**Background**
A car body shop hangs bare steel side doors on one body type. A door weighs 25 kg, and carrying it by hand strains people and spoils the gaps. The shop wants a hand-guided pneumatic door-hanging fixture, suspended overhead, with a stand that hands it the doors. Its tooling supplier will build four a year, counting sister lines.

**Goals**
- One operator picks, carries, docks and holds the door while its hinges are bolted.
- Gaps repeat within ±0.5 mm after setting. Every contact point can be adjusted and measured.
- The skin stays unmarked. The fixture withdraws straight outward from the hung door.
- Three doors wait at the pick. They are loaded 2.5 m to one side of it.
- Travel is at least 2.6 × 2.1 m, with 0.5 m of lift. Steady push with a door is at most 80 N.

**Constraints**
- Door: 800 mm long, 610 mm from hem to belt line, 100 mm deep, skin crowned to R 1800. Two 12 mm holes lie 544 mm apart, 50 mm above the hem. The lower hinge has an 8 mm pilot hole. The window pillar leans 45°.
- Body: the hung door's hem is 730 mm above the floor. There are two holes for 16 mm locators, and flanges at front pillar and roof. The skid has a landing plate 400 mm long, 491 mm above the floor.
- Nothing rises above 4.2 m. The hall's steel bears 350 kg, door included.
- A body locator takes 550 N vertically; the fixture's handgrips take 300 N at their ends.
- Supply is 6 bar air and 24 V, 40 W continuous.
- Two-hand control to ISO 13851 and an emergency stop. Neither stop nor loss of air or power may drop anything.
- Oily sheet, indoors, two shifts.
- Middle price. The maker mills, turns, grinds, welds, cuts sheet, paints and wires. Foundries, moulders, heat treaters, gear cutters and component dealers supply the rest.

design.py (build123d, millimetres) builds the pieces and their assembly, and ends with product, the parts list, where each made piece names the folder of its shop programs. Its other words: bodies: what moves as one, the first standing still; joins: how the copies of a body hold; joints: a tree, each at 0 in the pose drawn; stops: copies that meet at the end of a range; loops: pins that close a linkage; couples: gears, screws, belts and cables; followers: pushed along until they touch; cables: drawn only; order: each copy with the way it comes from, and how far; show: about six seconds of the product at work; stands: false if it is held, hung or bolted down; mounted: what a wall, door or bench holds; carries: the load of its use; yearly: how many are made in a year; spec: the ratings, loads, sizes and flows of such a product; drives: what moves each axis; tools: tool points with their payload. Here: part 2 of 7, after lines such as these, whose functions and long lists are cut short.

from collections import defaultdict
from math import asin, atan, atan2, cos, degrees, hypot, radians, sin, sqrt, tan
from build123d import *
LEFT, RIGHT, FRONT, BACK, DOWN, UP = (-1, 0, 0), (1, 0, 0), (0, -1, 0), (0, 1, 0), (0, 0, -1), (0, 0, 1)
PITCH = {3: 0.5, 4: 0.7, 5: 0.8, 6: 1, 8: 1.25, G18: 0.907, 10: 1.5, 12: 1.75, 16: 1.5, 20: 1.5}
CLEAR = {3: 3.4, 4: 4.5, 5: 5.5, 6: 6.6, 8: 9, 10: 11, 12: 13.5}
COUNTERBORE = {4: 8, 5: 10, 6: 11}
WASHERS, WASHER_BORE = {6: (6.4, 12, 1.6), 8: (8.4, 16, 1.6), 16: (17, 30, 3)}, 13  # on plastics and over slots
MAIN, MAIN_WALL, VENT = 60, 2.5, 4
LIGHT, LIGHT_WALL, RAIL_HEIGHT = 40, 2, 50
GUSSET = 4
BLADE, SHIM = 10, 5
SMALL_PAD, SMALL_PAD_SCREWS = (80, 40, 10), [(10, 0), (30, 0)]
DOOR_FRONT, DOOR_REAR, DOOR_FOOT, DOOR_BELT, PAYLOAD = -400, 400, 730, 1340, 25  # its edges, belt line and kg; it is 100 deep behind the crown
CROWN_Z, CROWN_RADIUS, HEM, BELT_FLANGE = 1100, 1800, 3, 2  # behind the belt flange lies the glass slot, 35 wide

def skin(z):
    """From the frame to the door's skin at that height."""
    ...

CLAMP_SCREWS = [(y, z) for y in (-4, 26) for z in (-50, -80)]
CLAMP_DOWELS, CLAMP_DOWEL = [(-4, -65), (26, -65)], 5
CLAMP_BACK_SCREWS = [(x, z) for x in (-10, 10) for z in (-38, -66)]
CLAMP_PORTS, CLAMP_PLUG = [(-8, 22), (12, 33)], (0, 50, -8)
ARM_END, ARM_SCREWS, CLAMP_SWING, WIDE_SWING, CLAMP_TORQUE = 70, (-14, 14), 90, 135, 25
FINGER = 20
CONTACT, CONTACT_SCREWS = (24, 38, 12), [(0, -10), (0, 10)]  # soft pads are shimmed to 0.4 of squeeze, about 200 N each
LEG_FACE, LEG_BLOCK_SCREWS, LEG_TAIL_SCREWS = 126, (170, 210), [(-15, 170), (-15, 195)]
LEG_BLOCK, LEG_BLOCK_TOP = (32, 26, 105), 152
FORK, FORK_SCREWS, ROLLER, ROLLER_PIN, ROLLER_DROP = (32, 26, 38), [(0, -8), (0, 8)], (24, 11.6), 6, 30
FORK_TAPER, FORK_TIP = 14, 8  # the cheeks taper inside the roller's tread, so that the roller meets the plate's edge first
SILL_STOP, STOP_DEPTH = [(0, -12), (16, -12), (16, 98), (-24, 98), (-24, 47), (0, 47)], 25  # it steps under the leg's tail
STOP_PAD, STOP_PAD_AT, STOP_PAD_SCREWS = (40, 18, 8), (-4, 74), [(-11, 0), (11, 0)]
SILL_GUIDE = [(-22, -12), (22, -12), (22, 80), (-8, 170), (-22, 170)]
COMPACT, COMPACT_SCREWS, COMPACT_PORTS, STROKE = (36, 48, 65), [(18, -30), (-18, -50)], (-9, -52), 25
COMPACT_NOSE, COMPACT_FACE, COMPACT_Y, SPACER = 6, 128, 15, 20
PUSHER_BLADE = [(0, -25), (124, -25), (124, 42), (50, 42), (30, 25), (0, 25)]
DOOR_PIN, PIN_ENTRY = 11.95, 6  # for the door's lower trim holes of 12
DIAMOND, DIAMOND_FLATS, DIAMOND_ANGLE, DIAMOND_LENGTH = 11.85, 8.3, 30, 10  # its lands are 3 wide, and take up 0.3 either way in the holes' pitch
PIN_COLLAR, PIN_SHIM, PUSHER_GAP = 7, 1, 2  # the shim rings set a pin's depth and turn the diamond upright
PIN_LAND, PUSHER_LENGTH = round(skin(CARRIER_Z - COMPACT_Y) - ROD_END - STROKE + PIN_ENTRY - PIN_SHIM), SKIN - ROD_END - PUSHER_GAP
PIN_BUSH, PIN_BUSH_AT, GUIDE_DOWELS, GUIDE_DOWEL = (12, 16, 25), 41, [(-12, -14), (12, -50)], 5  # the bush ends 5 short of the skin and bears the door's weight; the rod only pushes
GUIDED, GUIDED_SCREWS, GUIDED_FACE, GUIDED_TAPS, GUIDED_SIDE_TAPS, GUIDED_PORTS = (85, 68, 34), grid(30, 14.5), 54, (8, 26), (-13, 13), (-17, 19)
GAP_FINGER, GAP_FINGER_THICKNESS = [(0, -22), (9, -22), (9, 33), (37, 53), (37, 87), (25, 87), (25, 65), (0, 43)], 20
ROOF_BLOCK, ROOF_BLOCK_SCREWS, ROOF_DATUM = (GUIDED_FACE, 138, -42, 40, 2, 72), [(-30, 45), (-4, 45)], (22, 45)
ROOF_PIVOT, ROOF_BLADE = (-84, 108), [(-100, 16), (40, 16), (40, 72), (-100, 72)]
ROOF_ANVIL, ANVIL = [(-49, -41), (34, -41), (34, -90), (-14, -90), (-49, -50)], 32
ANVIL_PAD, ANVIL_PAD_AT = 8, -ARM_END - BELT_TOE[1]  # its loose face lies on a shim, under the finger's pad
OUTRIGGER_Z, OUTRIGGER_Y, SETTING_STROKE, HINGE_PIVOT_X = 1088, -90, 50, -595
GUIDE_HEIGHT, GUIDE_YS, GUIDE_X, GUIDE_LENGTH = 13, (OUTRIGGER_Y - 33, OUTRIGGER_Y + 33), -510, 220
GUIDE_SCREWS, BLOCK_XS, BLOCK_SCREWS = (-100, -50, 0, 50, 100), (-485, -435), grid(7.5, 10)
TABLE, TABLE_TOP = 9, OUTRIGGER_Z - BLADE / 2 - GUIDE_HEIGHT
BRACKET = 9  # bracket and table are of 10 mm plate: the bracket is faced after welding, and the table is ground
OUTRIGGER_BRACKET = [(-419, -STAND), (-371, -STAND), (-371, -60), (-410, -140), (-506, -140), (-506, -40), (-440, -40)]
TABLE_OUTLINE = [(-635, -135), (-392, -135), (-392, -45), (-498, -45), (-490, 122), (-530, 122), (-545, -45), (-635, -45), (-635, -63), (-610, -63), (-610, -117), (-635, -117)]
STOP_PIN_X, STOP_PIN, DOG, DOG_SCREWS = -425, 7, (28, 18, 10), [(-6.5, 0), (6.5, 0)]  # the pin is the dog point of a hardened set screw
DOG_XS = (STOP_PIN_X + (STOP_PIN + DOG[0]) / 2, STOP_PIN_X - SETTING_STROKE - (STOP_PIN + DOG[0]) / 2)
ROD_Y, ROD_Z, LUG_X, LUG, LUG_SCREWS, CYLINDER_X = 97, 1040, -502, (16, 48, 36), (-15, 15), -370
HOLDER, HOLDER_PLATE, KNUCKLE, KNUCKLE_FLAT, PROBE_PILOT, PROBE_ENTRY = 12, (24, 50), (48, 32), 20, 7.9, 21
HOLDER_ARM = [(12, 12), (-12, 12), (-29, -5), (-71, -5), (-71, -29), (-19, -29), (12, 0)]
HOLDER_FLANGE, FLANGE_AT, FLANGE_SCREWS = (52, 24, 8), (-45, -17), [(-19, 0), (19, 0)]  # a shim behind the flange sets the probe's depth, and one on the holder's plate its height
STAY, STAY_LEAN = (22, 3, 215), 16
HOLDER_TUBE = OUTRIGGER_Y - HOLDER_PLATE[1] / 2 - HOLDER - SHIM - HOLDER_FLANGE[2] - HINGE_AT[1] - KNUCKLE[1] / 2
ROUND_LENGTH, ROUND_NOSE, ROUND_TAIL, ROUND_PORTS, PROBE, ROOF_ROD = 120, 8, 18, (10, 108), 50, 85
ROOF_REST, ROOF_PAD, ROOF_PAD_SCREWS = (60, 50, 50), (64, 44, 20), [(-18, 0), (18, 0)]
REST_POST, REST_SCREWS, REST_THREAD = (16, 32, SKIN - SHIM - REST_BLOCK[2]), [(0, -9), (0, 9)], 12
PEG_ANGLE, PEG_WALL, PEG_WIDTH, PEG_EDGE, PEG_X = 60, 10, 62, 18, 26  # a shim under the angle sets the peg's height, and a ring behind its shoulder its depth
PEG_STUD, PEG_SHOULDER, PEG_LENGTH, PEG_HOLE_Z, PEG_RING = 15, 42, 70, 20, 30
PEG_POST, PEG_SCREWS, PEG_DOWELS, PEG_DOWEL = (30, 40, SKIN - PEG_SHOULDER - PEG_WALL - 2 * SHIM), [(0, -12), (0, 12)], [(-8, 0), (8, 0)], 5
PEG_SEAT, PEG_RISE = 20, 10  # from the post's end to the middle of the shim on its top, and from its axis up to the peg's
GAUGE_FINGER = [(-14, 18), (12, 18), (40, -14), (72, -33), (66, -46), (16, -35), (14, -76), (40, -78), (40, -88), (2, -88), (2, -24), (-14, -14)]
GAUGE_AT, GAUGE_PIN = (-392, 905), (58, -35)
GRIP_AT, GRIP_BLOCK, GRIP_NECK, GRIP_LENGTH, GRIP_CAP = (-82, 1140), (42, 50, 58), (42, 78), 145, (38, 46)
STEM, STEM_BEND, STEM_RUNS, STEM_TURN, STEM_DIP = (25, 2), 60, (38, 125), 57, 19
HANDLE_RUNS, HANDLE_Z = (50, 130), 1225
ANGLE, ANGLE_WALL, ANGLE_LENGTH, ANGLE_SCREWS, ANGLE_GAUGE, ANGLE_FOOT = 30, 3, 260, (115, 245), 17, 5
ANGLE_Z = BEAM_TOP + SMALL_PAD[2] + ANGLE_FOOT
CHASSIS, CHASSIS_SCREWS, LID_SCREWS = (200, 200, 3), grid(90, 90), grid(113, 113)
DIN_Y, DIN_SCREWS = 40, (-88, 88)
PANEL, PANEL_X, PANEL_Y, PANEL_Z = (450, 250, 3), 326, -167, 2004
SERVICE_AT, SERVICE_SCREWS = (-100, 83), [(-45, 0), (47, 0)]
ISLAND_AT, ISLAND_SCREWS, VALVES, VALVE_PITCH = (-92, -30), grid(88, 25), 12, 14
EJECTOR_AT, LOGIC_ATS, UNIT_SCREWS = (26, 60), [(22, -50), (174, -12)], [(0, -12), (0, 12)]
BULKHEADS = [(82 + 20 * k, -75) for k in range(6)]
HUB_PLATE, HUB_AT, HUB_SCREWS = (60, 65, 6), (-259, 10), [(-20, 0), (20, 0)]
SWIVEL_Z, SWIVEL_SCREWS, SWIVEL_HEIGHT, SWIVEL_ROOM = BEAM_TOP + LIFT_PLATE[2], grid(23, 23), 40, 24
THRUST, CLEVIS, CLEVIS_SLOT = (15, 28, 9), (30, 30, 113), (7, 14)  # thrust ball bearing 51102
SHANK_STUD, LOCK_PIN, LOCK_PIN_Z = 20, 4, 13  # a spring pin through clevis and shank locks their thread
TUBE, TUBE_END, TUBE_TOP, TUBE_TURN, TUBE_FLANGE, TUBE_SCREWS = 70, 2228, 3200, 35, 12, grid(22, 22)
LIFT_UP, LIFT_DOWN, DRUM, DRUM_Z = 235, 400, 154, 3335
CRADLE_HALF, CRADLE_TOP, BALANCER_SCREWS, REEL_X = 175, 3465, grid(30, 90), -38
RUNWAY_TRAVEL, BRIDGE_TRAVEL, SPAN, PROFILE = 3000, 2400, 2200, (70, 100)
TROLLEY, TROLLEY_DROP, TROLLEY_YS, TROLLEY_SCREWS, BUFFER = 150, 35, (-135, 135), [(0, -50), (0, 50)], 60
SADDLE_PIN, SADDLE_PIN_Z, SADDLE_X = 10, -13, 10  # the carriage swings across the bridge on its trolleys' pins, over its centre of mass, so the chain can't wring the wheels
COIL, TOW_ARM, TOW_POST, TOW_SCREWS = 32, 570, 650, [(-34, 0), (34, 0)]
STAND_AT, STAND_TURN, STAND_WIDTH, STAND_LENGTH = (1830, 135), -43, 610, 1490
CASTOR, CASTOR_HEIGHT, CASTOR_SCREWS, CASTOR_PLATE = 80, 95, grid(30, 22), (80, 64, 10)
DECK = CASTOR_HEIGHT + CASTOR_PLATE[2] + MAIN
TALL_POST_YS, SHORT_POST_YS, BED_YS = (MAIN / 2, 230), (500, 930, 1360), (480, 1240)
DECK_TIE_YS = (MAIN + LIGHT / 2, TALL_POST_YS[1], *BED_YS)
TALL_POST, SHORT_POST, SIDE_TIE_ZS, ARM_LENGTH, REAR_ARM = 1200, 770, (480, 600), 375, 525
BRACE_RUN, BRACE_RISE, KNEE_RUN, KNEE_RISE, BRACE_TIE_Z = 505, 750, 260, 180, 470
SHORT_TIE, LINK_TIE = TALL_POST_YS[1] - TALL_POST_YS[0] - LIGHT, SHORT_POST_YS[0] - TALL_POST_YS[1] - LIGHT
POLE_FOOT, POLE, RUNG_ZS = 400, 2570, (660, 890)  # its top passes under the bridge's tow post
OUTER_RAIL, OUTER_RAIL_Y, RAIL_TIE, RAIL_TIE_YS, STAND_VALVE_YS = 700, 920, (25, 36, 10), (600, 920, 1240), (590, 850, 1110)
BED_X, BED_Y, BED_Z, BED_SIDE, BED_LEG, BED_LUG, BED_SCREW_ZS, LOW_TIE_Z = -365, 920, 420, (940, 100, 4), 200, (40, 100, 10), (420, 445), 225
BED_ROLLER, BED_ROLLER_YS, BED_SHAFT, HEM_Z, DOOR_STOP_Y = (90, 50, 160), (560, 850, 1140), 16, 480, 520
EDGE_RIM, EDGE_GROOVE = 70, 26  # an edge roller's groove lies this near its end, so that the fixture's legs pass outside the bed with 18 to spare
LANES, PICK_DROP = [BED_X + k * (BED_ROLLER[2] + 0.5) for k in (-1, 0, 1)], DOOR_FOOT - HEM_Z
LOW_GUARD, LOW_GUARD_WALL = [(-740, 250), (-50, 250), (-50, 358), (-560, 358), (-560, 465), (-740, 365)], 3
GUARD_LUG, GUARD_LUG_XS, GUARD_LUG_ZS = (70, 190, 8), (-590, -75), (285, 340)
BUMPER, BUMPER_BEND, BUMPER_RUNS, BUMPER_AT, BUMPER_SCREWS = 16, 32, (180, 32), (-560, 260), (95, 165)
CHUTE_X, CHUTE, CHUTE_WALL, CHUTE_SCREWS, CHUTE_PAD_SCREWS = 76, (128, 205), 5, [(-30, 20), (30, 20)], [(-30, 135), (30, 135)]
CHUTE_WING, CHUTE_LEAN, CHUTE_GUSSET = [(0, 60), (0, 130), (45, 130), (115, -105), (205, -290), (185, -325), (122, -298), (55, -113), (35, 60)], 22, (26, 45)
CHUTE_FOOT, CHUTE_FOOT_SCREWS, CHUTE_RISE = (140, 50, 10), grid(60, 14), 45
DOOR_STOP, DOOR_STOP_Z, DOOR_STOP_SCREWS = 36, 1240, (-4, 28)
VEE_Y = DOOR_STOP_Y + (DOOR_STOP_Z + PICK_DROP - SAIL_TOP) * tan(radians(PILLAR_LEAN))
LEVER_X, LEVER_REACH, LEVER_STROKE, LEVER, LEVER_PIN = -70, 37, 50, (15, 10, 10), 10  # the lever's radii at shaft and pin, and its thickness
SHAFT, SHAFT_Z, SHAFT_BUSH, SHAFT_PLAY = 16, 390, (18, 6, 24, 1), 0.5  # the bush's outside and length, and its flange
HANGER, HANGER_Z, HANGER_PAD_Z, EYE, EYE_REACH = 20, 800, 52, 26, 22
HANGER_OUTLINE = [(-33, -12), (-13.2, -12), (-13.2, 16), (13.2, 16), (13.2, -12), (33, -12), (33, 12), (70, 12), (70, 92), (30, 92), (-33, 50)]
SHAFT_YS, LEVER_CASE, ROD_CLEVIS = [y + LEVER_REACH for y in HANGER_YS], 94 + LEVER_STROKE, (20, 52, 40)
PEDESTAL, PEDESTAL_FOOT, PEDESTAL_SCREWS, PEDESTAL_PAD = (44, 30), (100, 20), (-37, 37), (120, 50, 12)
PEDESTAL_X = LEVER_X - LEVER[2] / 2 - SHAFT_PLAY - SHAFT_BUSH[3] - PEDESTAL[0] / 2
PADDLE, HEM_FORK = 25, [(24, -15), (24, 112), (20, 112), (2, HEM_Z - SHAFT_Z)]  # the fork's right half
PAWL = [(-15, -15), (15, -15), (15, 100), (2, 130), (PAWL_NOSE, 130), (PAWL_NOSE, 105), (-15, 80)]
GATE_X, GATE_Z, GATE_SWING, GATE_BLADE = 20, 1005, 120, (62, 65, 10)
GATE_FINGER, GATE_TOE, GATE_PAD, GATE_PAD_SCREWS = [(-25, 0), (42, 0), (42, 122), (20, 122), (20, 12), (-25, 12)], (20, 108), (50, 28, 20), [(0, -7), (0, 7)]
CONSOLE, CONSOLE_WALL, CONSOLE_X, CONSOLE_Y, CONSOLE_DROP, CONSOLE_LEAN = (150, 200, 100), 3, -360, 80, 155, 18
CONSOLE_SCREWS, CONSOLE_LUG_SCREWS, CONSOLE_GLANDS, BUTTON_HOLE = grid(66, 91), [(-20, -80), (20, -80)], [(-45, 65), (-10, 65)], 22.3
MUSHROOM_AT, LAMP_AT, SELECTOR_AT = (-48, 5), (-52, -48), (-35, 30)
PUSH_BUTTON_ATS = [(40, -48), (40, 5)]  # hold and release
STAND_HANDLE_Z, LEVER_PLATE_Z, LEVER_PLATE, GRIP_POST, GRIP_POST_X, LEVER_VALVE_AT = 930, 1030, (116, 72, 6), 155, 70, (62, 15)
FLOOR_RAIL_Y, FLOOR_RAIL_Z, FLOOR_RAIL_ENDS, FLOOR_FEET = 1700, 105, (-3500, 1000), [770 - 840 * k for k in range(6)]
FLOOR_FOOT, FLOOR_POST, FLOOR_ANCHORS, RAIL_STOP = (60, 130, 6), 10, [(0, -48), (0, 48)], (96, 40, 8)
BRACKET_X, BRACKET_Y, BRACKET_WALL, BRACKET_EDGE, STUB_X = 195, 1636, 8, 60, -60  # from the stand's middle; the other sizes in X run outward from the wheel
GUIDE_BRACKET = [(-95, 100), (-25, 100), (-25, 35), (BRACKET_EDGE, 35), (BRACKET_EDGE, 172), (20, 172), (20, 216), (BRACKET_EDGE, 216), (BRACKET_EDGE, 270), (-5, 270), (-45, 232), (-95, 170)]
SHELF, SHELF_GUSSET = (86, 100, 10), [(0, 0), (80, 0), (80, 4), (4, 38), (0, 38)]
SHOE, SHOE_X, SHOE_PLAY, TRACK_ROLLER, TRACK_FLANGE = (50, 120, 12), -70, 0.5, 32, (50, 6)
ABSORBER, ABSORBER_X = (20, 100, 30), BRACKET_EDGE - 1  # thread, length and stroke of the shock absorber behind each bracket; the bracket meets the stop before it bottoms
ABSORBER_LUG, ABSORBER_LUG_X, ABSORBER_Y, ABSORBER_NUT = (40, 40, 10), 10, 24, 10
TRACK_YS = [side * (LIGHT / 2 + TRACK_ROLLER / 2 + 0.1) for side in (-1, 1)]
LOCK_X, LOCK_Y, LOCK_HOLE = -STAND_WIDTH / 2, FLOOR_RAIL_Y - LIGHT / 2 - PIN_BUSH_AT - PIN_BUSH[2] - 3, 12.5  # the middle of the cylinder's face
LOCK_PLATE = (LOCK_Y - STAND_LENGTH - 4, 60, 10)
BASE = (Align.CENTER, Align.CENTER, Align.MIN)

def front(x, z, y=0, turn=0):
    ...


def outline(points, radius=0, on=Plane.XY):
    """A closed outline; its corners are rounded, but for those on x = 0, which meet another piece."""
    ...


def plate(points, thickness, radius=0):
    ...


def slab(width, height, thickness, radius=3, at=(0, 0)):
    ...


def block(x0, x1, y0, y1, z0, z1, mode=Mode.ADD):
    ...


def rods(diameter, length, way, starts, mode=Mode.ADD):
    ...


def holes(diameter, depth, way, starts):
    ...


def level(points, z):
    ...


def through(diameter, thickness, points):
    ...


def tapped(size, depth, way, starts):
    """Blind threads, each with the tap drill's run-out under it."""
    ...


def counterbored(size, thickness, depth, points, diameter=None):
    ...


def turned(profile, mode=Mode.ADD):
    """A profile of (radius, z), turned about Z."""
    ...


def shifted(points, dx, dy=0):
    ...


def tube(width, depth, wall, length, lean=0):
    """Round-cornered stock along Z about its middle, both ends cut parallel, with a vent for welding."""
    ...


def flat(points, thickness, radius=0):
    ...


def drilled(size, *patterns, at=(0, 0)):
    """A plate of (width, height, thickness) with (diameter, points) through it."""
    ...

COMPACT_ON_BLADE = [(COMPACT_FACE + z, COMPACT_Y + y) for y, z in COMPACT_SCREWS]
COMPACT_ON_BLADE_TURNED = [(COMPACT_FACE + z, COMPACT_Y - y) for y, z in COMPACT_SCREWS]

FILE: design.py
def make_leg_block():
    """It hangs from z = 0, its back on y = LEG_BLOCK[1] / 2."""
    width, depth, length = LEG_BLOCK
    starts = [(0, -depth / 2, LEG_BLOCK_TOP - y) for y in LEG_BLOCK_SCREWS]
    with BuildPart() as part:
        block(-width / 2, width / 2, -depth / 2, depth / 2, -length, 0)
        holes(CLEAR[6], depth, BACK, starts)
        holes(COUNTERBORE[6], 7, BACK, starts)
        tapped(4, 10, UP, level(FORK_SCREWS, -length))
    return part.part


def make_leg_shim():
    return drilled((*FORK[:2], SHIM), (CLEAR[4], FORK_SCREWS))


def make_roller_fork():
    """Its foot is z = 0; its screws lie between the cheeks."""
    width, depth, height = FORK
    with BuildPart() as part:
        half = [(depth / 2, 0), (depth / 2, FORK_TAPER), (FORK_TIP, ROLLER_DROP + 2), (FORK_TIP / 2, height)]
        extrude(outline(half + [(-y, z) for y, z in half[::-1]], on=Plane.YZ), width / 2, both=True)
        block(-6, 6, -depth / 2, depth / 2, 12, height, Mode.SUBTRACT)
        through(CLEAR[4], 12, FORK_SCREWS)
        holes(ROLLER_PIN, width, RIGHT, [(-width / 2, 0, ROLLER_DROP)])
    return part.part


def make_roller():
    radius, width = ROLLER[0] / 2, ROLLER[1]
    with BuildPart() as part:
        turned([(3.05, 0), (radius - 1, 0), (radius, 1), (radius, width - 1), (radius - 1, width), (3.05, width)])
    return part.part


TAIL_HOLES = [(0, 0), (0, LEG_TAIL_SCREWS[1][1] - LEG_TAIL_SCREWS[0][1])]


def make_sill_stop():
    with BuildPart() as part:
        plate(SILL_STOP, STOP_DEPTH)
        fillet(part.edges().filter_by(Axis.Z).sort_by_distance((*SILL_STOP[-1], STOP_DEPTH / 2))[0], 6.5)
        holes(CLEAR[6], SILL_STOP[1][0], LEFT, [(SILL_STOP[1][0], y, (STOP_DEPTH - SHIM) / 2) for _, y in TAIL_HOLES])
        tapped(4, 12, UP, level(shifted(STOP_PAD_SCREWS, *STOP_PAD_AT), 0))
    return part.part


def make_stop_shim():
    return drilled((*STOP_PAD[:2], SHIM), (CLEAR[4], STOP_PAD_SCREWS))


def make_stop_pad():
    with BuildPart() as part:
        slab(*STOP_PAD)
        counterbored(4, STOP_PAD[2], 4.5, STOP_PAD_SCREWS)
    return part.part


def make_sill_guide():
    with BuildPart() as part:
        plate(SILL_GUIDE, 12, 3)
        through(CLEAR[6], 12, TAIL_HOLES)
    return part.part


def make_pusher_blade():
    with BuildPart() as part:
        plate(PUSHER_BLADE, BLADE, 2)
        through(5, BLADE, COMPACT_ON_BLADE + COMPACT_ON_BLADE_TURNED)
    return part.part


def make_cylinder_spacer():
    return drilled((COMPACT[1], 56, SPACER), (CLEAR[5], COMPACT_SCREWS), at=(0, -32))


def make_cylinder_shim():
    return drilled((COMPACT[1], 56, SHIM), (CLEAR[5], COMPACT_SCREWS + GUIDE_DOWELS), at=(0, -32))


def make_pin_guide():
    """An angle in its cylinder's axes: the back lies between cylinder and leg, and the nose holds the pin's bush."""
    near, far, front_face = COMPACT[0] / 2, COMPACT[0] / 2 + SPACER, PIN_BUSH_AT + PIN_BUSH[2]
    with BuildPart() as part:
        extrude(outline([(near, -60), (far, -60), (far, front_face), (-near, front_face), (-near, PIN_BUSH_AT), (near, PIN_BUSH_AT)], on=Plane.XZ), COMPACT[1] / 2, both=True)
        fillet(part.edges().filter_by(Axis.Y).sort_by_distance((near, 0, PIN_BUSH_AT))[0], 8.5)
        holes(PIN_BUSH[1], PIN_BUSH[2], DOWN, [(0, 0, front_face)])
        for diameter, points in ((CLEAR[5], COMPACT_SCREWS), (GUIDE_DOWEL, GUIDE_DOWELS)):
            holes(diameter, SPACER, LEFT, [(far, y, z) for y, z in points])
    return part.part


def stud(size, length):
    """The profile of a threaded end under z = 0, with its relief."""
    radius, root, relief = size / 2, size / 2 - 0.7 * PITCH[size], 2 if size < 10 else 3
    return [(0, -length), (root, -length), (radius, -length + radius - root), (radius, -relief), (root, -relief), (root, 0)]


def hardened_pin(size, length, profile):
    """A profile over a threaded end whose relief is round, for the quench."""
    ends = stud(size, length)
    root, relief = ends[-2]
    turned(ends[:3] + [(size / 2, 0)] + profile)
    with Locations((0, 0, relief / 2)):
        Torus(root - relief / 2, -relief / 2, mode=Mode.SUBTRACT)


def tommy_hole(diameter, z):
    holes(diameter, 100, BACK, [(0, -50, z)])


def door_pin(tip):
    """A journal that runs in the guide's bush, and a tip of that diameter."""
    radius, root = DOOR_PIN / 2, PIN_LAND - DIAMOND_LENGTH
    with BuildPart() as part:
        hardened_pin(6, 11, [(9, 0), (9, PIN_COLLAR), (radius + 1, PIN_COLLAR), (radius, PIN_COLLAR + 1)] + [(radius, root), (tip / 2, root)] * (tip < DOOR_PIN)
                     + [(tip / 2, PIN_LAND), (2, PIN_LAND + 8), (0, PIN_LAND + 8)])
        tommy_hole(3, PIN_COLLAR / 2)
    return part.part


def make_round_pin():
    return door_pin(DOOR_PIN)


DIAMOND_FACES = [turn + side * DIAMOND_ANGLE for turn in (0, 180) for side in (-1, 1)]


def make_diamond_pin():
    with BuildPart() as part:
        add(door_pin(DIAMOND))
        with Locations(*[Rot(0, 0, angle) * Pos(DIAMOND_FLATS / 2 + 3, 0, PIN_LAND - DIAMOND_LENGTH) for angle in DIAMOND_FACES]):
            Box(6, 20, 20, align=BASE, mode=Mode.SUBTRACT)
    return part.part


def make_pusher_pad():
    with BuildPart() as part:
        turned([(0, 0), (17, 0), (17, PUSHER_LENGTH - 2), (15, PUSHER_LENGTH), (0, PUSHER_LENGTH)])
        tapped(6, 17, UP, [(0, 0, 0)])
    return part.part


def make_body_peg():
    with BuildPart() as part:
        hardened_pin(10, PEG_STUD, [(12, 0), (12, PEG_SHOULDER), (9, PEG_SHOULDER), (8, PEG_SHOULDER + 1), (8, PEG_LENGTH - 12), (2, PEG_LENGTH), (0, PEG_LENGTH)])
        tommy_hole(6, PEG_HOLE_Z)
    return part.part


def make_peg_collar():
    with BuildPart() as part:
        turned([(12.6, 0), (19, 0), (19, PEG_SHOULDER - 2), (17, PEG_SHOULDER), (12.05, PEG_SHOULDER), (12.05, 1)])
        tommy_hole(6, PEG_HOLE_Z)
    return part.part


PEG_DROP, PEG_BACK = PEG_WALL + SHIM + PEG_POST[1] / 2 - PEG_RISE, PEG_WALL + SHIM + PEG_SEAT


def peg_angle(post, peg):
    """Its leg along X lies on the post and its leg along Y holds the peg; post and peg are their places along Z."""
    with BuildPart() as part:
        plate([(0, 0), (PEG_ANGLE, 0), (PEG_ANGLE, PEG_WALL), (PEG_WALL, PEG_WALL), (PEG_WALL, PEG_ANGLE), (0, PEG_ANGLE)], PEG_WIDTH)
        for diameter, points in ((CLEAR[6], PEG_SCREWS), (PEG_DOWEL, PEG_DOWELS)):
            holes(diameter, PEG_WALL, BACK, [(PEG_BACK + y, 0, post + x) for x, y in points])
        holes(10, PEG_WALL, RIGHT, [(0, PEG_DROP, peg)])
    return part.part


def make_peg_plate():
    return peg_angle(PEG_EDGE + PEG_X, PEG_EDGE)


def make_dark_peg_plate():
    return peg_angle(PEG_EDGE, PEG_EDGE + PEG_X)


def make_peg_ring():
    return ring(10.5, PEG_RING, SHIM)


def make_peg_shim():
    return drilled((*PEG_POST[:2], SHIM), (CLEAR[6], PEG_SCREWS), (CLEAR[PEG_DOWEL], PEG_DOWELS))


def make_gauge_finger():
    with BuildPart() as part:
        plate(GAUGE_FINGER, 12, 3)
        through(CLEAR[6], 12, REST_SCREWS)
        through(6, 12, [GAUGE_PIN])
    return part.part


# ---------------------------------------------------------------- slides
def make_gap_shim():
    return drilled((GAP_FINGER_THICKNESS, 55, SHIM), (CLEAR[5], [(0, y) for y in GUIDED_SIDE_TAPS]), at=(0, 5.5))


def make_gap_finger():
    with BuildPart() as part:
        plate(GAP_FINGER, GAP_FINGER_THICKNESS, 2)
        holes(CLEAR[5], 14, RIGHT, [(0, y, GAP_FINGER_THICKNESS / 2) for y in GUIDED_SIDE_TAPS])
    return part.part


def make_roof_block():
    near, far = ROOF_BLOCK[:2]
    with BuildPart() as part:
        block(*ROOF_BLOCK)
        holes(CLEAR[5], far - near, LEFT, [(far, 0, z) for z in GUIDED_TAPS])
        holes(COUNTERBORE[5], far - near - 22, LEFT, [(far, 0, z) for z in GUIDED_TAPS])
        tapped(6, 14, LEFT, [(far, y, z) for y, z in ROOF_BLOCK_SCREWS])
    return part.part


def on_roof_blade(points):
    return [(ROOF_PIVOT[0] + y, ROOF_PIVOT[1] + z) for y, z in points]


def make_roof_blade():
    with BuildPart() as part:
        plate(ROOF_BLADE, BLADE, 5)
        through(CLEAR[6], BLADE, ROOF_BLOCK_SCREWS + on_roof_blade(CLAMP_SCREWS))
        through(CLAMP_DOWEL, BLADE, on_roof_blade(CLAMP_DOWELS))
    return part.part


def make_roof_anvil():
    with BuildPart() as part:
        plate(ROOF_ANVIL, ANVIL, 3)
        through(CLEAR[6], ANVIL, CLAMP_SCREWS)
        holes(COUNTERBORE[6], 12, UP, level(CLAMP_SCREWS, 0))
        tapped(4, 12, FRONT, [(ANVIL_PAD_AT + y, ROOF_ANVIL[0][1], CONTACT[0] / 2) for _, y in CONTACT_SCREWS])
    return part.part


def make_anvil_pad():
    with BuildPart() as part:
        slab(*CONTACT[:2], ANVIL_PAD)
        counterbored(4, ANVIL_PAD, 4.5, CONTACT_SCREWS)
    return part.part


def make_roof_rod():
    with BuildPart() as part:
        turned(stud(6, 10) + [(7, 0), (7, ROOF_ROD)] + [(r, ROOF_ROD - z) for r, z in stud(8, 14)[::-1]])
        tommy_hole(5, ROOF_ROD / 2)
    return part.part


def make_roof_rest():
    with BuildPart() as part:
        Box(*ROOF_REST, align=BASE)
        tapped(8, 17, UP, [(0, 0, 0)])
        tapped(6, 14, DOWN, level(ROOF_PAD_SCREWS, ROOF_REST[2]))
    return part.part


def make_roof_spacer():
    return drilled((*ROOF_PAD[:2], SPACER), (CLEAR[6], ROOF_PAD_SCREWS))


def make_roof_pad():
    with BuildPart() as part:
        slab(*ROOF_PAD)
        counterbored(6, ROOF_PAD[2], 8, ROOF_PAD_SCREWS, WASHER_BORE)
    return part.part


BLOCK_HOLES = [point for x in BLOCK_XS for y in GUIDE_YS for point in shifted(BLOCK_SCREWS, x, y)]
GUIDE_HOLES = [(GUIDE_X + x, y) for x in GUIDE_SCREWS for y in GUIDE_YS]
HINGE_CLAMP_HOLES = [(HINGE_PIVOT_X - z, OUTRIGGER_Y - x) for x, z in CLAMP_BACK_SCREWS]
LUG_HOLES = [(LUG_X, ROD_Y + y) for y in LUG_SCREWS]


def make_outrigger_bracket():
    with BuildPart() as part:
        plate(OUTRIGGER_BRACKET, BRACKET)
        through(CLEAR[3], BRACKET, BLOCK_HOLES)
        through(10, BRACKET, [(STOP_PIN_X, OUTRIGGER_Y)])
    return part.part


def make_outrigger_table():
    with BuildPart() as part:
        plate(TABLE_OUTLINE, TABLE, 5)
        through(3, TABLE, GUIDE_HOLES)
        through(5, TABLE, [point for x in DOG_XS for point in shifted(DOG_SCREWS, x, OUTRIGGER_Y)])
        through(CLEAR[6], TABLE, HINGE_CLAMP_HOLES + LUG_HOLES)
        through(18, TABLE, [(HINGE_PIVOT_X - CLAMP_PLUG[2], OUTRIGGER_Y)])
    return part.part


def make_stop_dog():
    with BuildPart() as part:
        slab(*DOG, 2)
        counterbored(5, DOG[2], 5.5, DOG_SCREWS, 9)
    return part.part


def make_drive_lug():
    """It hangs from z = 0."""
    thickness, width, height = LUG
    with BuildPart() as part:
        block(-thickness / 2, thickness / 2, -width / 2, width / 2, -height, 0)
        holes(CLEAR[10], thickness, RIGHT, [(-thickness / 2, 0, ROD_Z - TABLE_TOP + TABLE)])
        tapped(6, 14, DOWN, [(0, y, 0) for y in LUG_SCREWS])
    return part.part


def make_holder_plate():
    return drilled((*HOLDER_PLATE, HOLDER), (CLEAR[6], [(0, y) for y in ARM_SCREWS]))


def make_holder_shim():
    return drilled((*HOLDER_PLATE, SHIM), (CLEAR[6], [(0, y) for y in ARM_SCREWS]))


def make_holder_arm():
    with BuildPart() as part:
        plate(HOLDER_ARM, HOLDER, 4)
        through(5, HOLDER, shifted(FLANGE_SCREWS, *FLANGE_AT))
    return part.part


def make_flange_shim():
    return drilled((*HOLDER_FLANGE[:2], SHIM), (CLEAR[5], FLANGE_SCREWS))


def make_holder_flange():
    return drilled(HOLDER_FLANGE, (CLEAR[5], FLANGE_SCREWS))


def make_holder_tube():
    return ring(STAY[0] - 2 * STAY[1], STAY[0], HOLDER_TUBE)


def make_hose_stay():
    diameter, wall, length = STAY
    return ring(diameter - 2 * wall, diameter, length)


def make_knuckle():
    """A round boss with a flat for the probe's cylinder and one for the stay."""
    radius, width = KNUCKLE[0] / 2, KNUCKLE[1]
    with BuildPart() as part:
        with BuildSketch():
            Circle(radius)
            with PolarLocations(KNUCKLE_FLAT, 2, 0, 90 - STAY_LEAN, endpoint=True):
                Rectangle(radius, 2 * radius, align=(Align.MIN, Align.CENTER), mode=Mode.SUBTRACT)
        extrude(amount=width)
        tapped(16, ROUND_TAIL + 2, LEFT, [(KNUCKLE_FLAT, 0, width / 2)])
        holes(5, width / 2, DOWN, [(KNUCKLE_FLAT - ROUND_TAIL / 2, 0, width)])
    return part.part


def make_hinge_probe():
    with BuildPart() as part:
        hardened_pin(6, 10, [(6, 0), (6, 9), (PROBE_PILOT / 2, 11), (PROBE_PILOT / 2, PROBE - 14), (1, PROBE), (0, PROBE)])
        tommy_hole(3, 4.5)
    return part.part


# ---------------------------------------------------------------- grips
GRIP_SCREWS = [(-16, -20), (16, 20)]
TRIGGER_SCREWS = (GRIP_NECK[1] + 16, GRIP_NECK[1] + 60)


def make_grip_block():
    height, width, depth = GRIP_BLOCK
    with BuildPart() as part:
        slab(width, depth, height, 4)
        counterbored(6, height, 20, GRIP_SCREWS)
        tapped(12, 25, DOWN, [(0, 0, height)])
        holes(5, width / 2, LEFT, [(width / 2, 0, height - 12)])
    return part.part


def make_grip_bar():
    radius, neck, end = GRIP_NECK[0] / 2, GRIP_NECK[1], GRIP_NECK[1] + GRIP_LENGTH
    with BuildPart() as part:
        turned(stud(12, 22) + [(radius - 1, 0), (radius, 1), (radius, neck - 1), (radius - 1, neck), (13, neck), (13, end), (0, end)])
        tapped(8, 17, DOWN, [(0, 0, end)])
        tapped(4, 10, BACK, [(0, -13, z) for z in TRIGGER_SCREWS])
    return part.part


def make_grip_cap():
    radius, length = GRIP_CAP[0] / 2, GRIP_CAP[1]
    with BuildPart() as part:
        turned([(0, 0), (radius, 0), (radius, length - 4), (radius - 4, length), (0, length)])
        tapped(8, 18, UP, [(0, 0, 0)])
    return part.part


def bent_tube(runs, turn):
    """Straight runs from the origin along +Z, with a bend toward +X between each two."""
    with BuildPart() as part:
        with BuildLine(Plane.XZ) as path:
            edge = Line((0, 0), (0, runs[0]))
            for run in runs[1:]:
                heading = (edge % 1).normalized()
                edge = JernArc(edge @ 1, heading, STEM_BEND, -turn)
                edge = Line(edge @ 1, edge @ 1 + (edge % 1) * run)
        with BuildSketch():
            Circle(STEM[0] / 2)
            Circle(STEM[0] / 2 - STEM[1], mode=Mode.SUBTRACT)
        sweep(path=path.line)
    return part.part


def make_grip_stem():
    return bent_tube(STEM_RUNS, STEM_TURN)


def make_handle():
    return bent_tube((*HANDLE_RUNS, HANDLE_RUNS[0]), 90)


# ---------------------------------------------------------------- box and panel
def make_angle_post():
    with BuildPart() as part:
        plate([(0, 0), (ANGLE, 0), (ANGLE, ANGLE_WALL), (ANGLE_WALL, ANGLE_WALL), (ANGLE_WALL, ANGLE), (0, ANGLE)], ANGLE_LENGTH)
        holes(CLEAR[6], ANGLE_WALL, BACK, [(ANGLE_GAUGE, 0, z) for z in ANGLE_SCREWS])
        holes(CLEAR[6], ANGLE_WALL, RIGHT, [(0, ANGLE_GAUGE, z) for z in ANGLE_SCREWS])
    return part.part


def make_angle_foot():
    return drilled((*SMALL_PAD[:2], ANGLE_FOOT), (CLEAR[6], SMALL_PAD_SCREWS))


PANEL_SCREWS = [(side * (PANEL[0] / 2 - ANGLE_GAUGE), ANGLE_Z + z - PANEL_Z) for side in (-1, 1) for z in ANGLE_SCREWS]
PANEL_UNIT_SCREWS = shifted(SERVICE_SCREWS, *SERVICE_AT) + [point for at in (EJECTOR_AT, *LOGIC_ATS) for point in shifted(UNIT_SCREWS, *at)]


def make_valve_panel():
    return drilled(PANEL, (CLEAR[6], PANEL_SCREWS), (CLEAR[4], PANEL_UNIT_SCREWS + shifted(ISLAND_SCREWS, *ISLAND_AT)), (12.5, BULKHEADS))


def make_chassis_plate():
    return drilled(CHASSIS, (CLEAR[5], CHASSIS_SCREWS), (CLEAR[4], [(x, DIN_Y) for x in DIN_SCREWS]))


# ---------------------------------------------------------------- suspension
def make_swivel_housing():
    with BuildPart() as part:
        turned([(15, 0), (42, 0), (42, 10), (22, 10), (22, SWIVEL_HEIGHT - 2), (20, SWIVEL_HEIGHT), (9.9, SWIVEL_HEIGHT), (9.5, SWIVEL_HEIGHT - 0.4), (9.5, SWIVEL_ROOM),
                (THRUST[1] / 2, SWIVEL_ROOM), (THRUST[1] / 2, SWIVEL_ROOM - 4), (15, SWIVEL_ROOM - 5)])
        through(CLEAR[8], 10, SWIVEL_SCREWS)
    return part.part


SHANK_NECK = THRUST[2] + SWIVEL_HEIGHT - SWIVEL_ROOM + 0.5


def shank_blank():
    """Its shoulder, on which the thrust bearing lies, is z = 0; the thread's relief is round."""
    radius, ends = THRUST[0] / 2 - 0.01, stud(12, SHANK_STUD)
    root, relief = ends[-2]
    with BuildPart() as part:
        turned([(0, -12), (12, -12), (13, -11), (13, 0), (radius, 0), (radius, SHANK_NECK - 0.3), (radius - 0.3, SHANK_NECK), (6, SHANK_NECK)] + [(r, SHANK_NECK - z) for r, z in ends[2::-1]])
        with Locations((0, 0, SHANK_NECK - relief / 2)):
            Torus(root - relief / 2, -relief / 2, mode=Mode.SUBTRACT)
    return part.part


def make_swivel_shank():
    with BuildPart() as part:
        add(shank_blank())
        holes(LOCK_PIN, 12, RIGHT, [(-6, 0, SHANK_NECK + LOCK_PIN_Z)])
    return part.part


def make_chain_clevis():
    (width, depth, pin), (slot, room) = CLEVIS, CLEVIS_SLOT
    with BuildPart() as part:
        Box(*CLEVIS, align=BASE)
        rods(width, depth, BACK, [(0, -depth / 2, pin)])
        block(-width / 2, width / 2, -slot / 2, slot / 2, pin - room, pin + width / 2, Mode.SUBTRACT)
        tapped(12, 22, UP, [(0, 0, 0)])
        holes(10.2, depth, BACK, [(0, -depth / 2, pin)])
        holes(LOCK_PIN, width, LEFT, [(width / 2, 0, LOCK_PIN_Z)])
    return part.part


def make_chain_tube():
    return tube(TUBE, TUBE, LIGHT_WALL, TUBE_TOP - TUBE_END)


def make_tube_flange():
    return drilled((78, 78, TUBE_FLANGE), (6, TUBE_SCREWS), (36, [(0, 0)]))


def make_chain_guide():
    return drilled((66, 66, 20), (CLEAR[6], TUBE_SCREWS), (30, [(0, 0)]))


def make_cradle_floor():
    return drilled((170, 2 * CRADLE_HALF + 30, 8), (40, [(0, 0)]))


def make_cradle_side():
    return drilled((150, CRADLE_TOP - TUBE_TOP - 8, 8), (8, shifted(HUB_SCREWS, REEL_X)))


def make_cradle_top():
    return drilled((250, 2 * CRADLE_HALF + 60, 10), (8, [(SADDLE_X + x, y) for y in TROLLEY_YS for _, x in TROLLEY_SCREWS]), (CLEAR[10], shifted(BALANCER_SCREWS, DRUM / 2)), at=(10, 0))


def light_tube(length):
    return tube(LIGHT, LIGHT, LIGHT_WALL, length)


def make_tow_plate():
    return drilled((90, PROFILE[0], 8), (CLEAR[8], TOW_SCREWS))


def make_tow_arm():
    return light_tube(TOW_ARM)


def make_tow_post():
    return light_tube(TOW_POST)

# ---------------------------------------------------------------- door stand
def brace(run, rise):
    """From a level member at the origin to an upright one, which stands toward +X."""
    lean, length = atan2(run, rise), hypot(run, rise)
    with BuildPart() as part:
        add(light_tube(length + 4 * LIGHT).moved(Pos(0, 0, length / 2)))
        split(bisect_by=Plane((0, 0, 0), z_dir=(-sin(lean), 0, cos(lean))))
        split(bisect_by=Plane((0, 0, length), z_dir=(-cos(lean), 0, -sin(lean))))
    return part.part


def make_deck_end():
    return tube(MAIN, MAIN, MAIN_WALL, STAND_WIDTH)


def make_deck_rail():
    return light_tube(STAND_LENGTH - 2 * MAIN)


def make_deck_tie():
    return light_tube(STAND_WIDTH - 2 * LIGHT)


def make_tall_post():
    return light_tube(TALL_POST)


def make_short_post():
    return light_tube(SHORT_POST)


def make_side_rail():
    return light_tube(SHORT_POST_YS[-1] - TALL_POST_YS[-1])


def make_side_tie():
    return light_tube(SHORT_POST_YS[1] - SHORT_POST_YS[0] - LIGHT)


def make_short_tie():
    return light_tube(SHORT_TIE)


def make_link_tie():
    return light_tube(LINK_TIE)


def make_deck_stub():
    return light_tube(DECK_TIE_YS[1] - DECK_TIE_YS[0] - LIGHT)


def make_outer_rail():
    return light_tube(OUTER_RAIL)


def make_rail_tie():
    return drilled(RAIL_TIE)


def make_top_arm():
    return light_tube(ARM_LENGTH)


def make_rear_arm():
    return light_tube(REAR_ARM)


def make_long_brace():
    return brace(BRACE_RUN, BRACE_RISE)


def make_knee_brace():
    return brace(KNEE_RISE, KNEE_RUN)


BRACE_TIE = BRACE_RUN * (1 - (BRACE_TIE_Z - DECK) / BRACE_RISE) - LIGHT / 2 * hypot(BRACE_RUN, BRACE_RISE) / BRACE_RISE


def make_brace_tie():
    """Its square end, z = 0, meets the tall post."""
    with BuildPart() as part:
        add(light_tube(BRACE_TIE + LIGHT).moved(Pos(0, 0, (BRACE_TIE + LIGHT) / 2)))
        split(bisect_by=Plane((0, 0, BRACE_TIE), z_dir=(-BRACE_RUN, 0, -BRACE_RISE)))
    return part.part


def make_pole():
    return light_tube(POLE)


def make_castor_plate():
    return drilled(CASTOR_PLATE, (6, CASTOR_SCREWS))


def make_bed_leg():
    return light_tube(BED_LEG)


BED_LUG_Z = DECK + BED_LEG + BED_LUG[1] / 2 - 2


def make_bed_lug():
    return drilled(BED_LUG, (8, [(0, z - BED_LUG_Z) for z in BED_SCREW_ZS]))


BED_SIDE_SCREWS = [(y - BED_Y, z - BED_Z) for y in BED_YS for z in BED_SCREW_ZS]
BED_SHAFT_SCREWS = [(y - BED_Y, HEM_Z - BED_ROLLER[1] / 2 - BED_Z) for y in BED_ROLLER_YS]
EDGE_ROLLER = EDGE_GROOVE + BED_ROLLER[2] / 2
BED_WIDTH = 2 * EDGE_ROLLER + BED_ROLLER[2] + 2
BED_TIE = BED_WIDTH - 2 * BED_LUG[2]
GROOVE = skin(DOOR_FOOT) + HEM / 2  # from the docked fixture's frame to the groove in which the hem stands


def make_bed_side():
    return drilled(BED_SIDE, (CLEAR[8], BED_SIDE_SCREWS + BED_SHAFT_SCREWS), (SHAFT_BUSH[0], [(y - BED_Y, SHAFT_Z - BED_Z) for y in SHAFT_YS]))


def make_bed_tie():
    return light_tube(BED_TIE)


def make_low_tie():
    return light_tube(BED_TIE - 2 * LIGHT)


LOW_GUARD_SCREWS = [(x, z) for x in GUARD_LUG_XS for z in GUARD_LUG_ZS]
BUMPER_HOLES = [(BUMPER_AT[0] - along, BUMPER_AT[1]) for along in BUMPER_SCREWS]


def make_low_guard():
    """It fences off the place where the fixture's legs hang at the pick."""
    with BuildPart() as part:
        plate(LOW_GUARD, LOW_GUARD_WALL, 5)
        through(CLEAR[6], LOW_GUARD_WALL, LOW_GUARD_SCREWS + BUMPER_HOLES)
    return part.part


def make_guard_lug():
    return drilled(GUARD_LUG, (6, [(0, z - DECK) for z in GUARD_LUG_ZS]), at=(0, GUARD_LUG[1] / 2))


def make_bumper():
    """A rod along Z, whose end curls toward +X round the guard's corner."""
    with BuildPart() as part:
        with BuildLine(Plane.XZ) as path:
            run = Line((0, 0), (0, BUMPER_RUNS[0]))
            curl = JernArc(run @ 1, run % 1, BUMPER_BEND, -90)
            Line(curl @ 1, curl @ 1 + (curl % 1) * BUMPER_RUNS[1])
        with BuildSketch():
            Circle(BUMPER / 2)
        sweep(path=path.line)
        holes(6, BUMPER, LEFT, [(BUMPER / 2, 0, along) for along in BUMPER_SCREWS])
    return part.part


def make_hanger():
    """The cylinder's eye hangs at the origin, between its ears."""
    with BuildPart() as part:
        plate(HANGER_OUTLINE, HANGER, 2)
        through(CLEAR[6], HANGER, HANGER_SCREWS)
        holes(LEVER_PIN, 2 * HANGER_OUTLINE[5][0], RIGHT, [(HANGER_OUTLINE[0][0], 0, HANGER / 2)])
    return part.part


HANGER_SCREWS = [(-LEVER_X - LIGHT / 2, HANGER_PAD_Z + z) for z, _ in HUB_SCREWS]


def make_pedestal_pad():
    return drilled(PEDESTAL_PAD, (8, [(x, 0) for x in PEDESTAL_SCREWS]), at=(-LIGHT - PEDESTAL_PAD[0] / 2 - PEDESTAL_X, 0))


def make_pedestal():
    """It stands on y = 0."""
    (width, thickness), (foot, sole), axis = PEDESTAL, PEDESTAL_FOOT, SHAFT_Z - DECK
    half = [(foot / 2, 0), (foot / 2, sole), (width / 2, sole), (width / 2, axis + 20)]
    with BuildPart() as part:
        plate(half + [(-x, y) for x, y in half[::-1]], thickness)
        fillet(part.edges().filter_by(Axis.Z).sort_by_distance((0, sole, thickness / 2))[:2], 8.5)
        holes(SHAFT_BUSH[0], width, RIGHT, [(-width / 2, axis, thickness / 2)])
        holes(CLEAR[8], sole, FRONT, [(x, sole, thickness / 2) for x in PEDESTAL_SCREWS])
    return part.part


SHAFT_ENDS = (BED_X - BED_WIDTH / 2 - BED_SIDE[2] - 3, LEVER_X + LEVER[2] / 2 + 2)
SHAFT_WASHER_X = PEDESTAL_X - PEDESTAL[0] / 2 - SHAFT_BUSH[3] - WASHERS[SHAFT][2]
SHAFT_PIN_XS = (*LANES, SHAFT_WASHER_X - LOCK_PIN / 2)


def make_lever_shaft():
    """Its Z is the stand's X; forks and pawls point toward +Y."""
    with BuildPart() as part:
        rods(SHAFT, SHAFT_ENDS[1] - SHAFT_ENDS[0], UP, [(0, 0, SHAFT_ENDS[0])])
        holes(LOCK_PIN, SHAFT, RIGHT, [(-SHAFT / 2, 0, x) for x in SHAFT_PIN_XS])
        holes(LOCK_PIN, SHAFT, BACK, [(0, -SHAFT / 2, LEVER_X)])
    return part.part


LEVER_END = (-LEVER_REACH, -LEVER_STROKE / 2)


def make_lever():
    boss, eye, thickness = LEVER
    with BuildPart() as part:
        with BuildSketch():
            with BuildLine():
                length, turn = hypot(*LEVER_END), degrees(atan2(*LEVER_END[::-1]))
                flank = 90 - degrees(asin((boss - eye) / length))
                large, small = CenterArc((0, 0), boss, turn + flank, 360 - 2 * flank), CenterArc(LEVER_END, eye, turn - flank, 2 * flank)
                Line(large @ 1, small @ 0)
                Line(small @ 1, large @ 0)
            make_face()
        extrude(amount=thickness)
        through(SHAFT, thickness, [(0, 0)])
        through(LEVER_PIN + 0.2, thickness, [LEVER_END])
        holes(LOCK_PIN, 4 * boss, BACK, [(0, -2 * boss, thickness / 2)])
    return part.part


def make_hem_fork():
    with BuildPart() as part:
        plate(HEM_FORK + [(-x, y) for x, y in HEM_FORK[::-1]], PADDLE, 1)
        holes(SHAFT, 2 * HEM_FORK[0][0], RIGHT, [(-HEM_FORK[0][0], 0, PADDLE / 2)])
        through(LOCK_PIN, PADDLE, [(0, 0)])
    return part.part


def make_pawl():
    with BuildPart() as part:
        plate(PAWL, PADDLE, 4)
        through(SHAFT, PADDLE, [(0, 0)])
        holes(LOCK_PIN, 2 * PAWL[1][0], RIGHT, [(PAWL[0][0], 0, PADDLE / 2)])
    return part.part


GATE_DOWELS = [(y, -z) for y, z in CLAMP_DOWELS]


def make_gate_blade():
    """The clamp's shaft is its origin, and its Y points down."""
    width, height, _ = GATE_BLADE
    return drilled(GATE_BLADE, (CLEAR[6], [(y, -z) for y, z in CLAMP_SCREWS]), (CLAMP_DOWEL, GATE_DOWELS), at=(width / 2 - GATE_X, GATE_Z - RUNG_ZS[1] - LIGHT / 2 - height / 2))


def make_gate_finger():
    with BuildPart() as part:
        plate(GATE_FINGER, FINGER, 2)
        holes(CLEAR[6], 12, BACK, [(x, 0, FINGER / 2) for x in ARM_SCREWS])
        holes(4, GATE_FINGER[1][0] - GATE_TOE[0], RIGHT, [(GATE_TOE[0], GATE_TOE[1] + y, FINGER / 2) for _, y in GATE_PAD_SCREWS])
    return part.part


def make_gate_pad():
    with BuildPart() as part:
        slab(*GATE_PAD)
        counterbored(4, GATE_PAD[2], 8, GATE_PAD_SCREWS)
    return part.part


def make_bed_shaft():
    with BuildPart() as part:
        Cylinder(BED_SHAFT / 2, BED_WIDTH, align=BASE)
        tapped(8, 16, UP, [(0, 0, 0)])
        tapped(8, 16, DOWN, [(0, 0, BED_WIDTH)])
    return part.part


def make_bed_roller():
    rim, waist, length, bore = BED_ROLLER[0] / 2, BED_ROLLER[1] / 2, BED_ROLLER[2], BED_SHAFT / 2 + 0.25
    with BuildPart() as part:
        turned([(bore, 0), (rim, 0), (rim, 20), (waist, length / 2 - 10), (waist, length / 2 + 10), (rim, length - 20), (rim, length), (bore, length)])
    return part.part


def make_edge_roller():
    """Its narrow rim is at z = 0."""
    rim, waist, bore, low_rim = BED_ROLLER[0] / 2, BED_ROLLER[1] / 2, BED_SHAFT / 2 + 0.25, EDGE_RIM / 2
    with BuildPart() as part:
        turned([(bore, 0), (low_rim, 0), (low_rim, 3), (waist, EDGE_GROOVE - 3), (waist, EDGE_GROOVE + 3), (rim, EDGE_ROLLER - 20), (rim, EDGE_ROLLER), (bore, EDGE_ROLLER)])
    return part.part


def make_console_lug():
    length = CONSOLE_DROP + CONSOLE_LUG_SCREWS[0][1] + 15
    return drilled((60, length, 6), (4, shifted(CONSOLE_LUG_SCREWS, 0, CONSOLE_DROP)), at=(0, length / 2))


def make_console_panel():
    return drilled((*CONSOLE[:2], CONSOLE_WALL), (CLEAR[4], CONSOLE_SCREWS), (BUTTON_HOLE, [MUSHROOM_AT, LAMP_AT, *PUSH_BUTTON_ATS]))


def make_lever_plate():
    """Its tongue stands in the grip's post."""
    (width, height, thickness), left = LEVER_PLATE, HUB_SCREWS[0][0] - 8
    right, top = left + width, height / 2
    with BuildPart() as part:
        plate([(left, -top), (right, -top), (right, top), (GRIP_POST_X + 10, top), (GRIP_POST_X + 10, top + 20), (GRIP_POST_X - 10, top + 20), (GRIP_POST_X - 10, top), (left, top)], thickness)
        through(CLEAR[4], thickness, HUB_SCREWS)
        through(4, thickness, shifted(HUB_SCREWS, *LEVER_VALVE_AT))
    return part.part


def make_grip_post():
    return ring(STEM[0] - 2 * STEM[1], STEM[0], GRIP_POST)


LOCK_DOWELS = [(z, y) for y, z in GUIDE_DOWELS]


def make_lock_plate():
    """The face of its cylinder is x = 0, and the rod's axis y = 0."""
    return drilled(LOCK_PLATE, (5, [(z, y) for y, z in COMPACT_SCREWS]), (GUIDE_DOWEL, LOCK_DOWELS), at=(STAND_LENGTH - LOCK_Y + LOCK_PLATE[0] / 2, 0))


def make_bracket_stub():
    return tube(MAIN, MAIN, MAIN_WALL, BRACKET_Y - BRACKET_WALL - STAND_LENGTH)


def make_guide_bracket():
    return flat(GUIDE_BRACKET, BRACKET_WALL, 3)


def make_castor_shelf():
    """The floor rail's middle is y = 0."""
    return drilled(SHELF, (6, CASTOR_SCREWS), at=(0, BRACKET_Y + SHELF[1] / 2 - FLOOR_RAIL_Y))


def make_shelf_gusset():
    return flat(SHELF_GUSSET, GUSSET)


def make_shoe():
    """The floor rail's middle is y = 0."""
    return drilled(SHOE, (CLEAR[12], [(0, y) for y in TRACK_YS]), at=(0, BRACKET_Y + SHOE[1] / 2 - FLOOR_RAIL_Y))


def make_absorber_lug():
    """The absorber's axis is the origin."""
    return drilled(ABSORBER_LUG, (ABSORBER[0] + 0.5, [(0, 0)]), at=(ABSORBER_LUG[0] / 2 - ABSORBER_Y, 0))


FLOOR_RAIL_X = sum(FLOOR_RAIL_ENDS) / 2


def make_floor_rail():
    with BuildPart() as part:
        add(light_tube(FLOOR_RAIL_ENDS[1] - FLOOR_RAIL_ENDS[0]))
        holes(LOCK_HOLE, LIGHT_WALL, BACK, [(0, -LIGHT / 2, LOCK_X - FLOOR_RAIL_X)])
    return part.part


def make_floor_foot():
    return drilled(FLOOR_FOOT, (CLEAR[10], FLOOR_ANCHORS))


def make_floor_post():
    return flat([(-20, 0), (20, 0), (20, FLOOR_RAIL_Z - LIGHT / 2 - FLOOR_FOOT[2]), (-20, FLOOR_RAIL_Z - LIGHT / 2 - FLOOR_FOOT[2])], FLOOR_POST)


def make_rail_stop():
    return drilled(RAIL_STOP)


def make_arm_pad():
    return drilled(CHUTE_FOOT, (6, CHUTE_FOOT_SCREWS))


def make_chute_foot():
    return drilled(CHUTE_FOOT, (CLEAR[6], CHUTE_FOOT_SCREWS))


def make_chute_bracket():
    return drilled((100, CHUTE_RISE + 40, 8), (6, shifted(CHUTE_SCREWS, 0, CHUTE_RISE)), at=(0, CHUTE_RISE / 2 + 20))


def make_chute_gusset():
    width, height = CHUTE_GUSSET
    return flat([(0, 0), (width, 0), (width, height), (height * tan(radians(CHUTE_LEAN)), height)], BLADE)


CHUTE_WEB, CHUTE_ROUND = [(0, 0), (0, CHUTE[1]), (2 * CHUTE_WALL - CHUTE[0], CHUTE[1]), (2 * CHUTE_WALL - CHUTE[0], 0)], 10
ARM_Z, REAR_ARM_Y = DECK + TALL_POST + LIGHT / 2, TALL_POST_YS[0] + LIGHT + LINK_TIE
CHUTE_ROOT = front(0, ARM_Z + LIGHT / 2 + 2 * CHUTE_FOOT[2], REAR_ARM_Y + 10)
CHUTE_AT = CHUTE_ROOT * Rot(CHUTE_LEAN, 0, 0) * Pos(0, CHUTE_RISE, -8 - CHUTE_WALL)
WING = Plane((CHUTE[0] / 2 - CHUTE_WALL, 0, -CHUTE_WALL), x_dir=DOWN, z_dir=RIGHT)
WING_SCREWS = [tuple(((CHUTE_AT * WING.location).inverse() * Pos(0, VEE_Y + y, DOOR_STOP_Z + DOOR_STOP / 2)).position)[:2] for y in DOOR_STOP_SCREWS]


def make_chute():
    """A web that faces +Z, with a wing bent back from its right edge; the wing carries the door's stop."""
    half, wall = CHUTE[0] / 2, CHUTE_WALL
    with BuildPart() as part:
        extrude(outline(CHUTE_WEB, CHUTE_ROUND, Plane((half - 2 * wall, 0, 0))), wall)
        with BuildSketch(Plane.XZ.offset(-CHUTE_WING[0][1])):
            with Locations((half - 2 * wall, -wall)):
                Circle(2 * wall)
                Circle(wall, mode=Mode.SUBTRACT)
                Rectangle(2 * wall, 2 * wall, align=Align.MIN, mode=Mode.INTERSECT)
        extrude(amount=CHUTE_WING[0][1] - CHUTE_WING[1][1])
        extrude(outline(CHUTE_WING, CHUTE_ROUND, WING), wall)
        through(CLEAR[6], wall, CHUTE_SCREWS + CHUTE_PAD_SCREWS)
        holes(CLEAR[6], wall, RIGHT, [WING.from_local_coords(spot) for spot in WING_SCREWS])
    return part.part
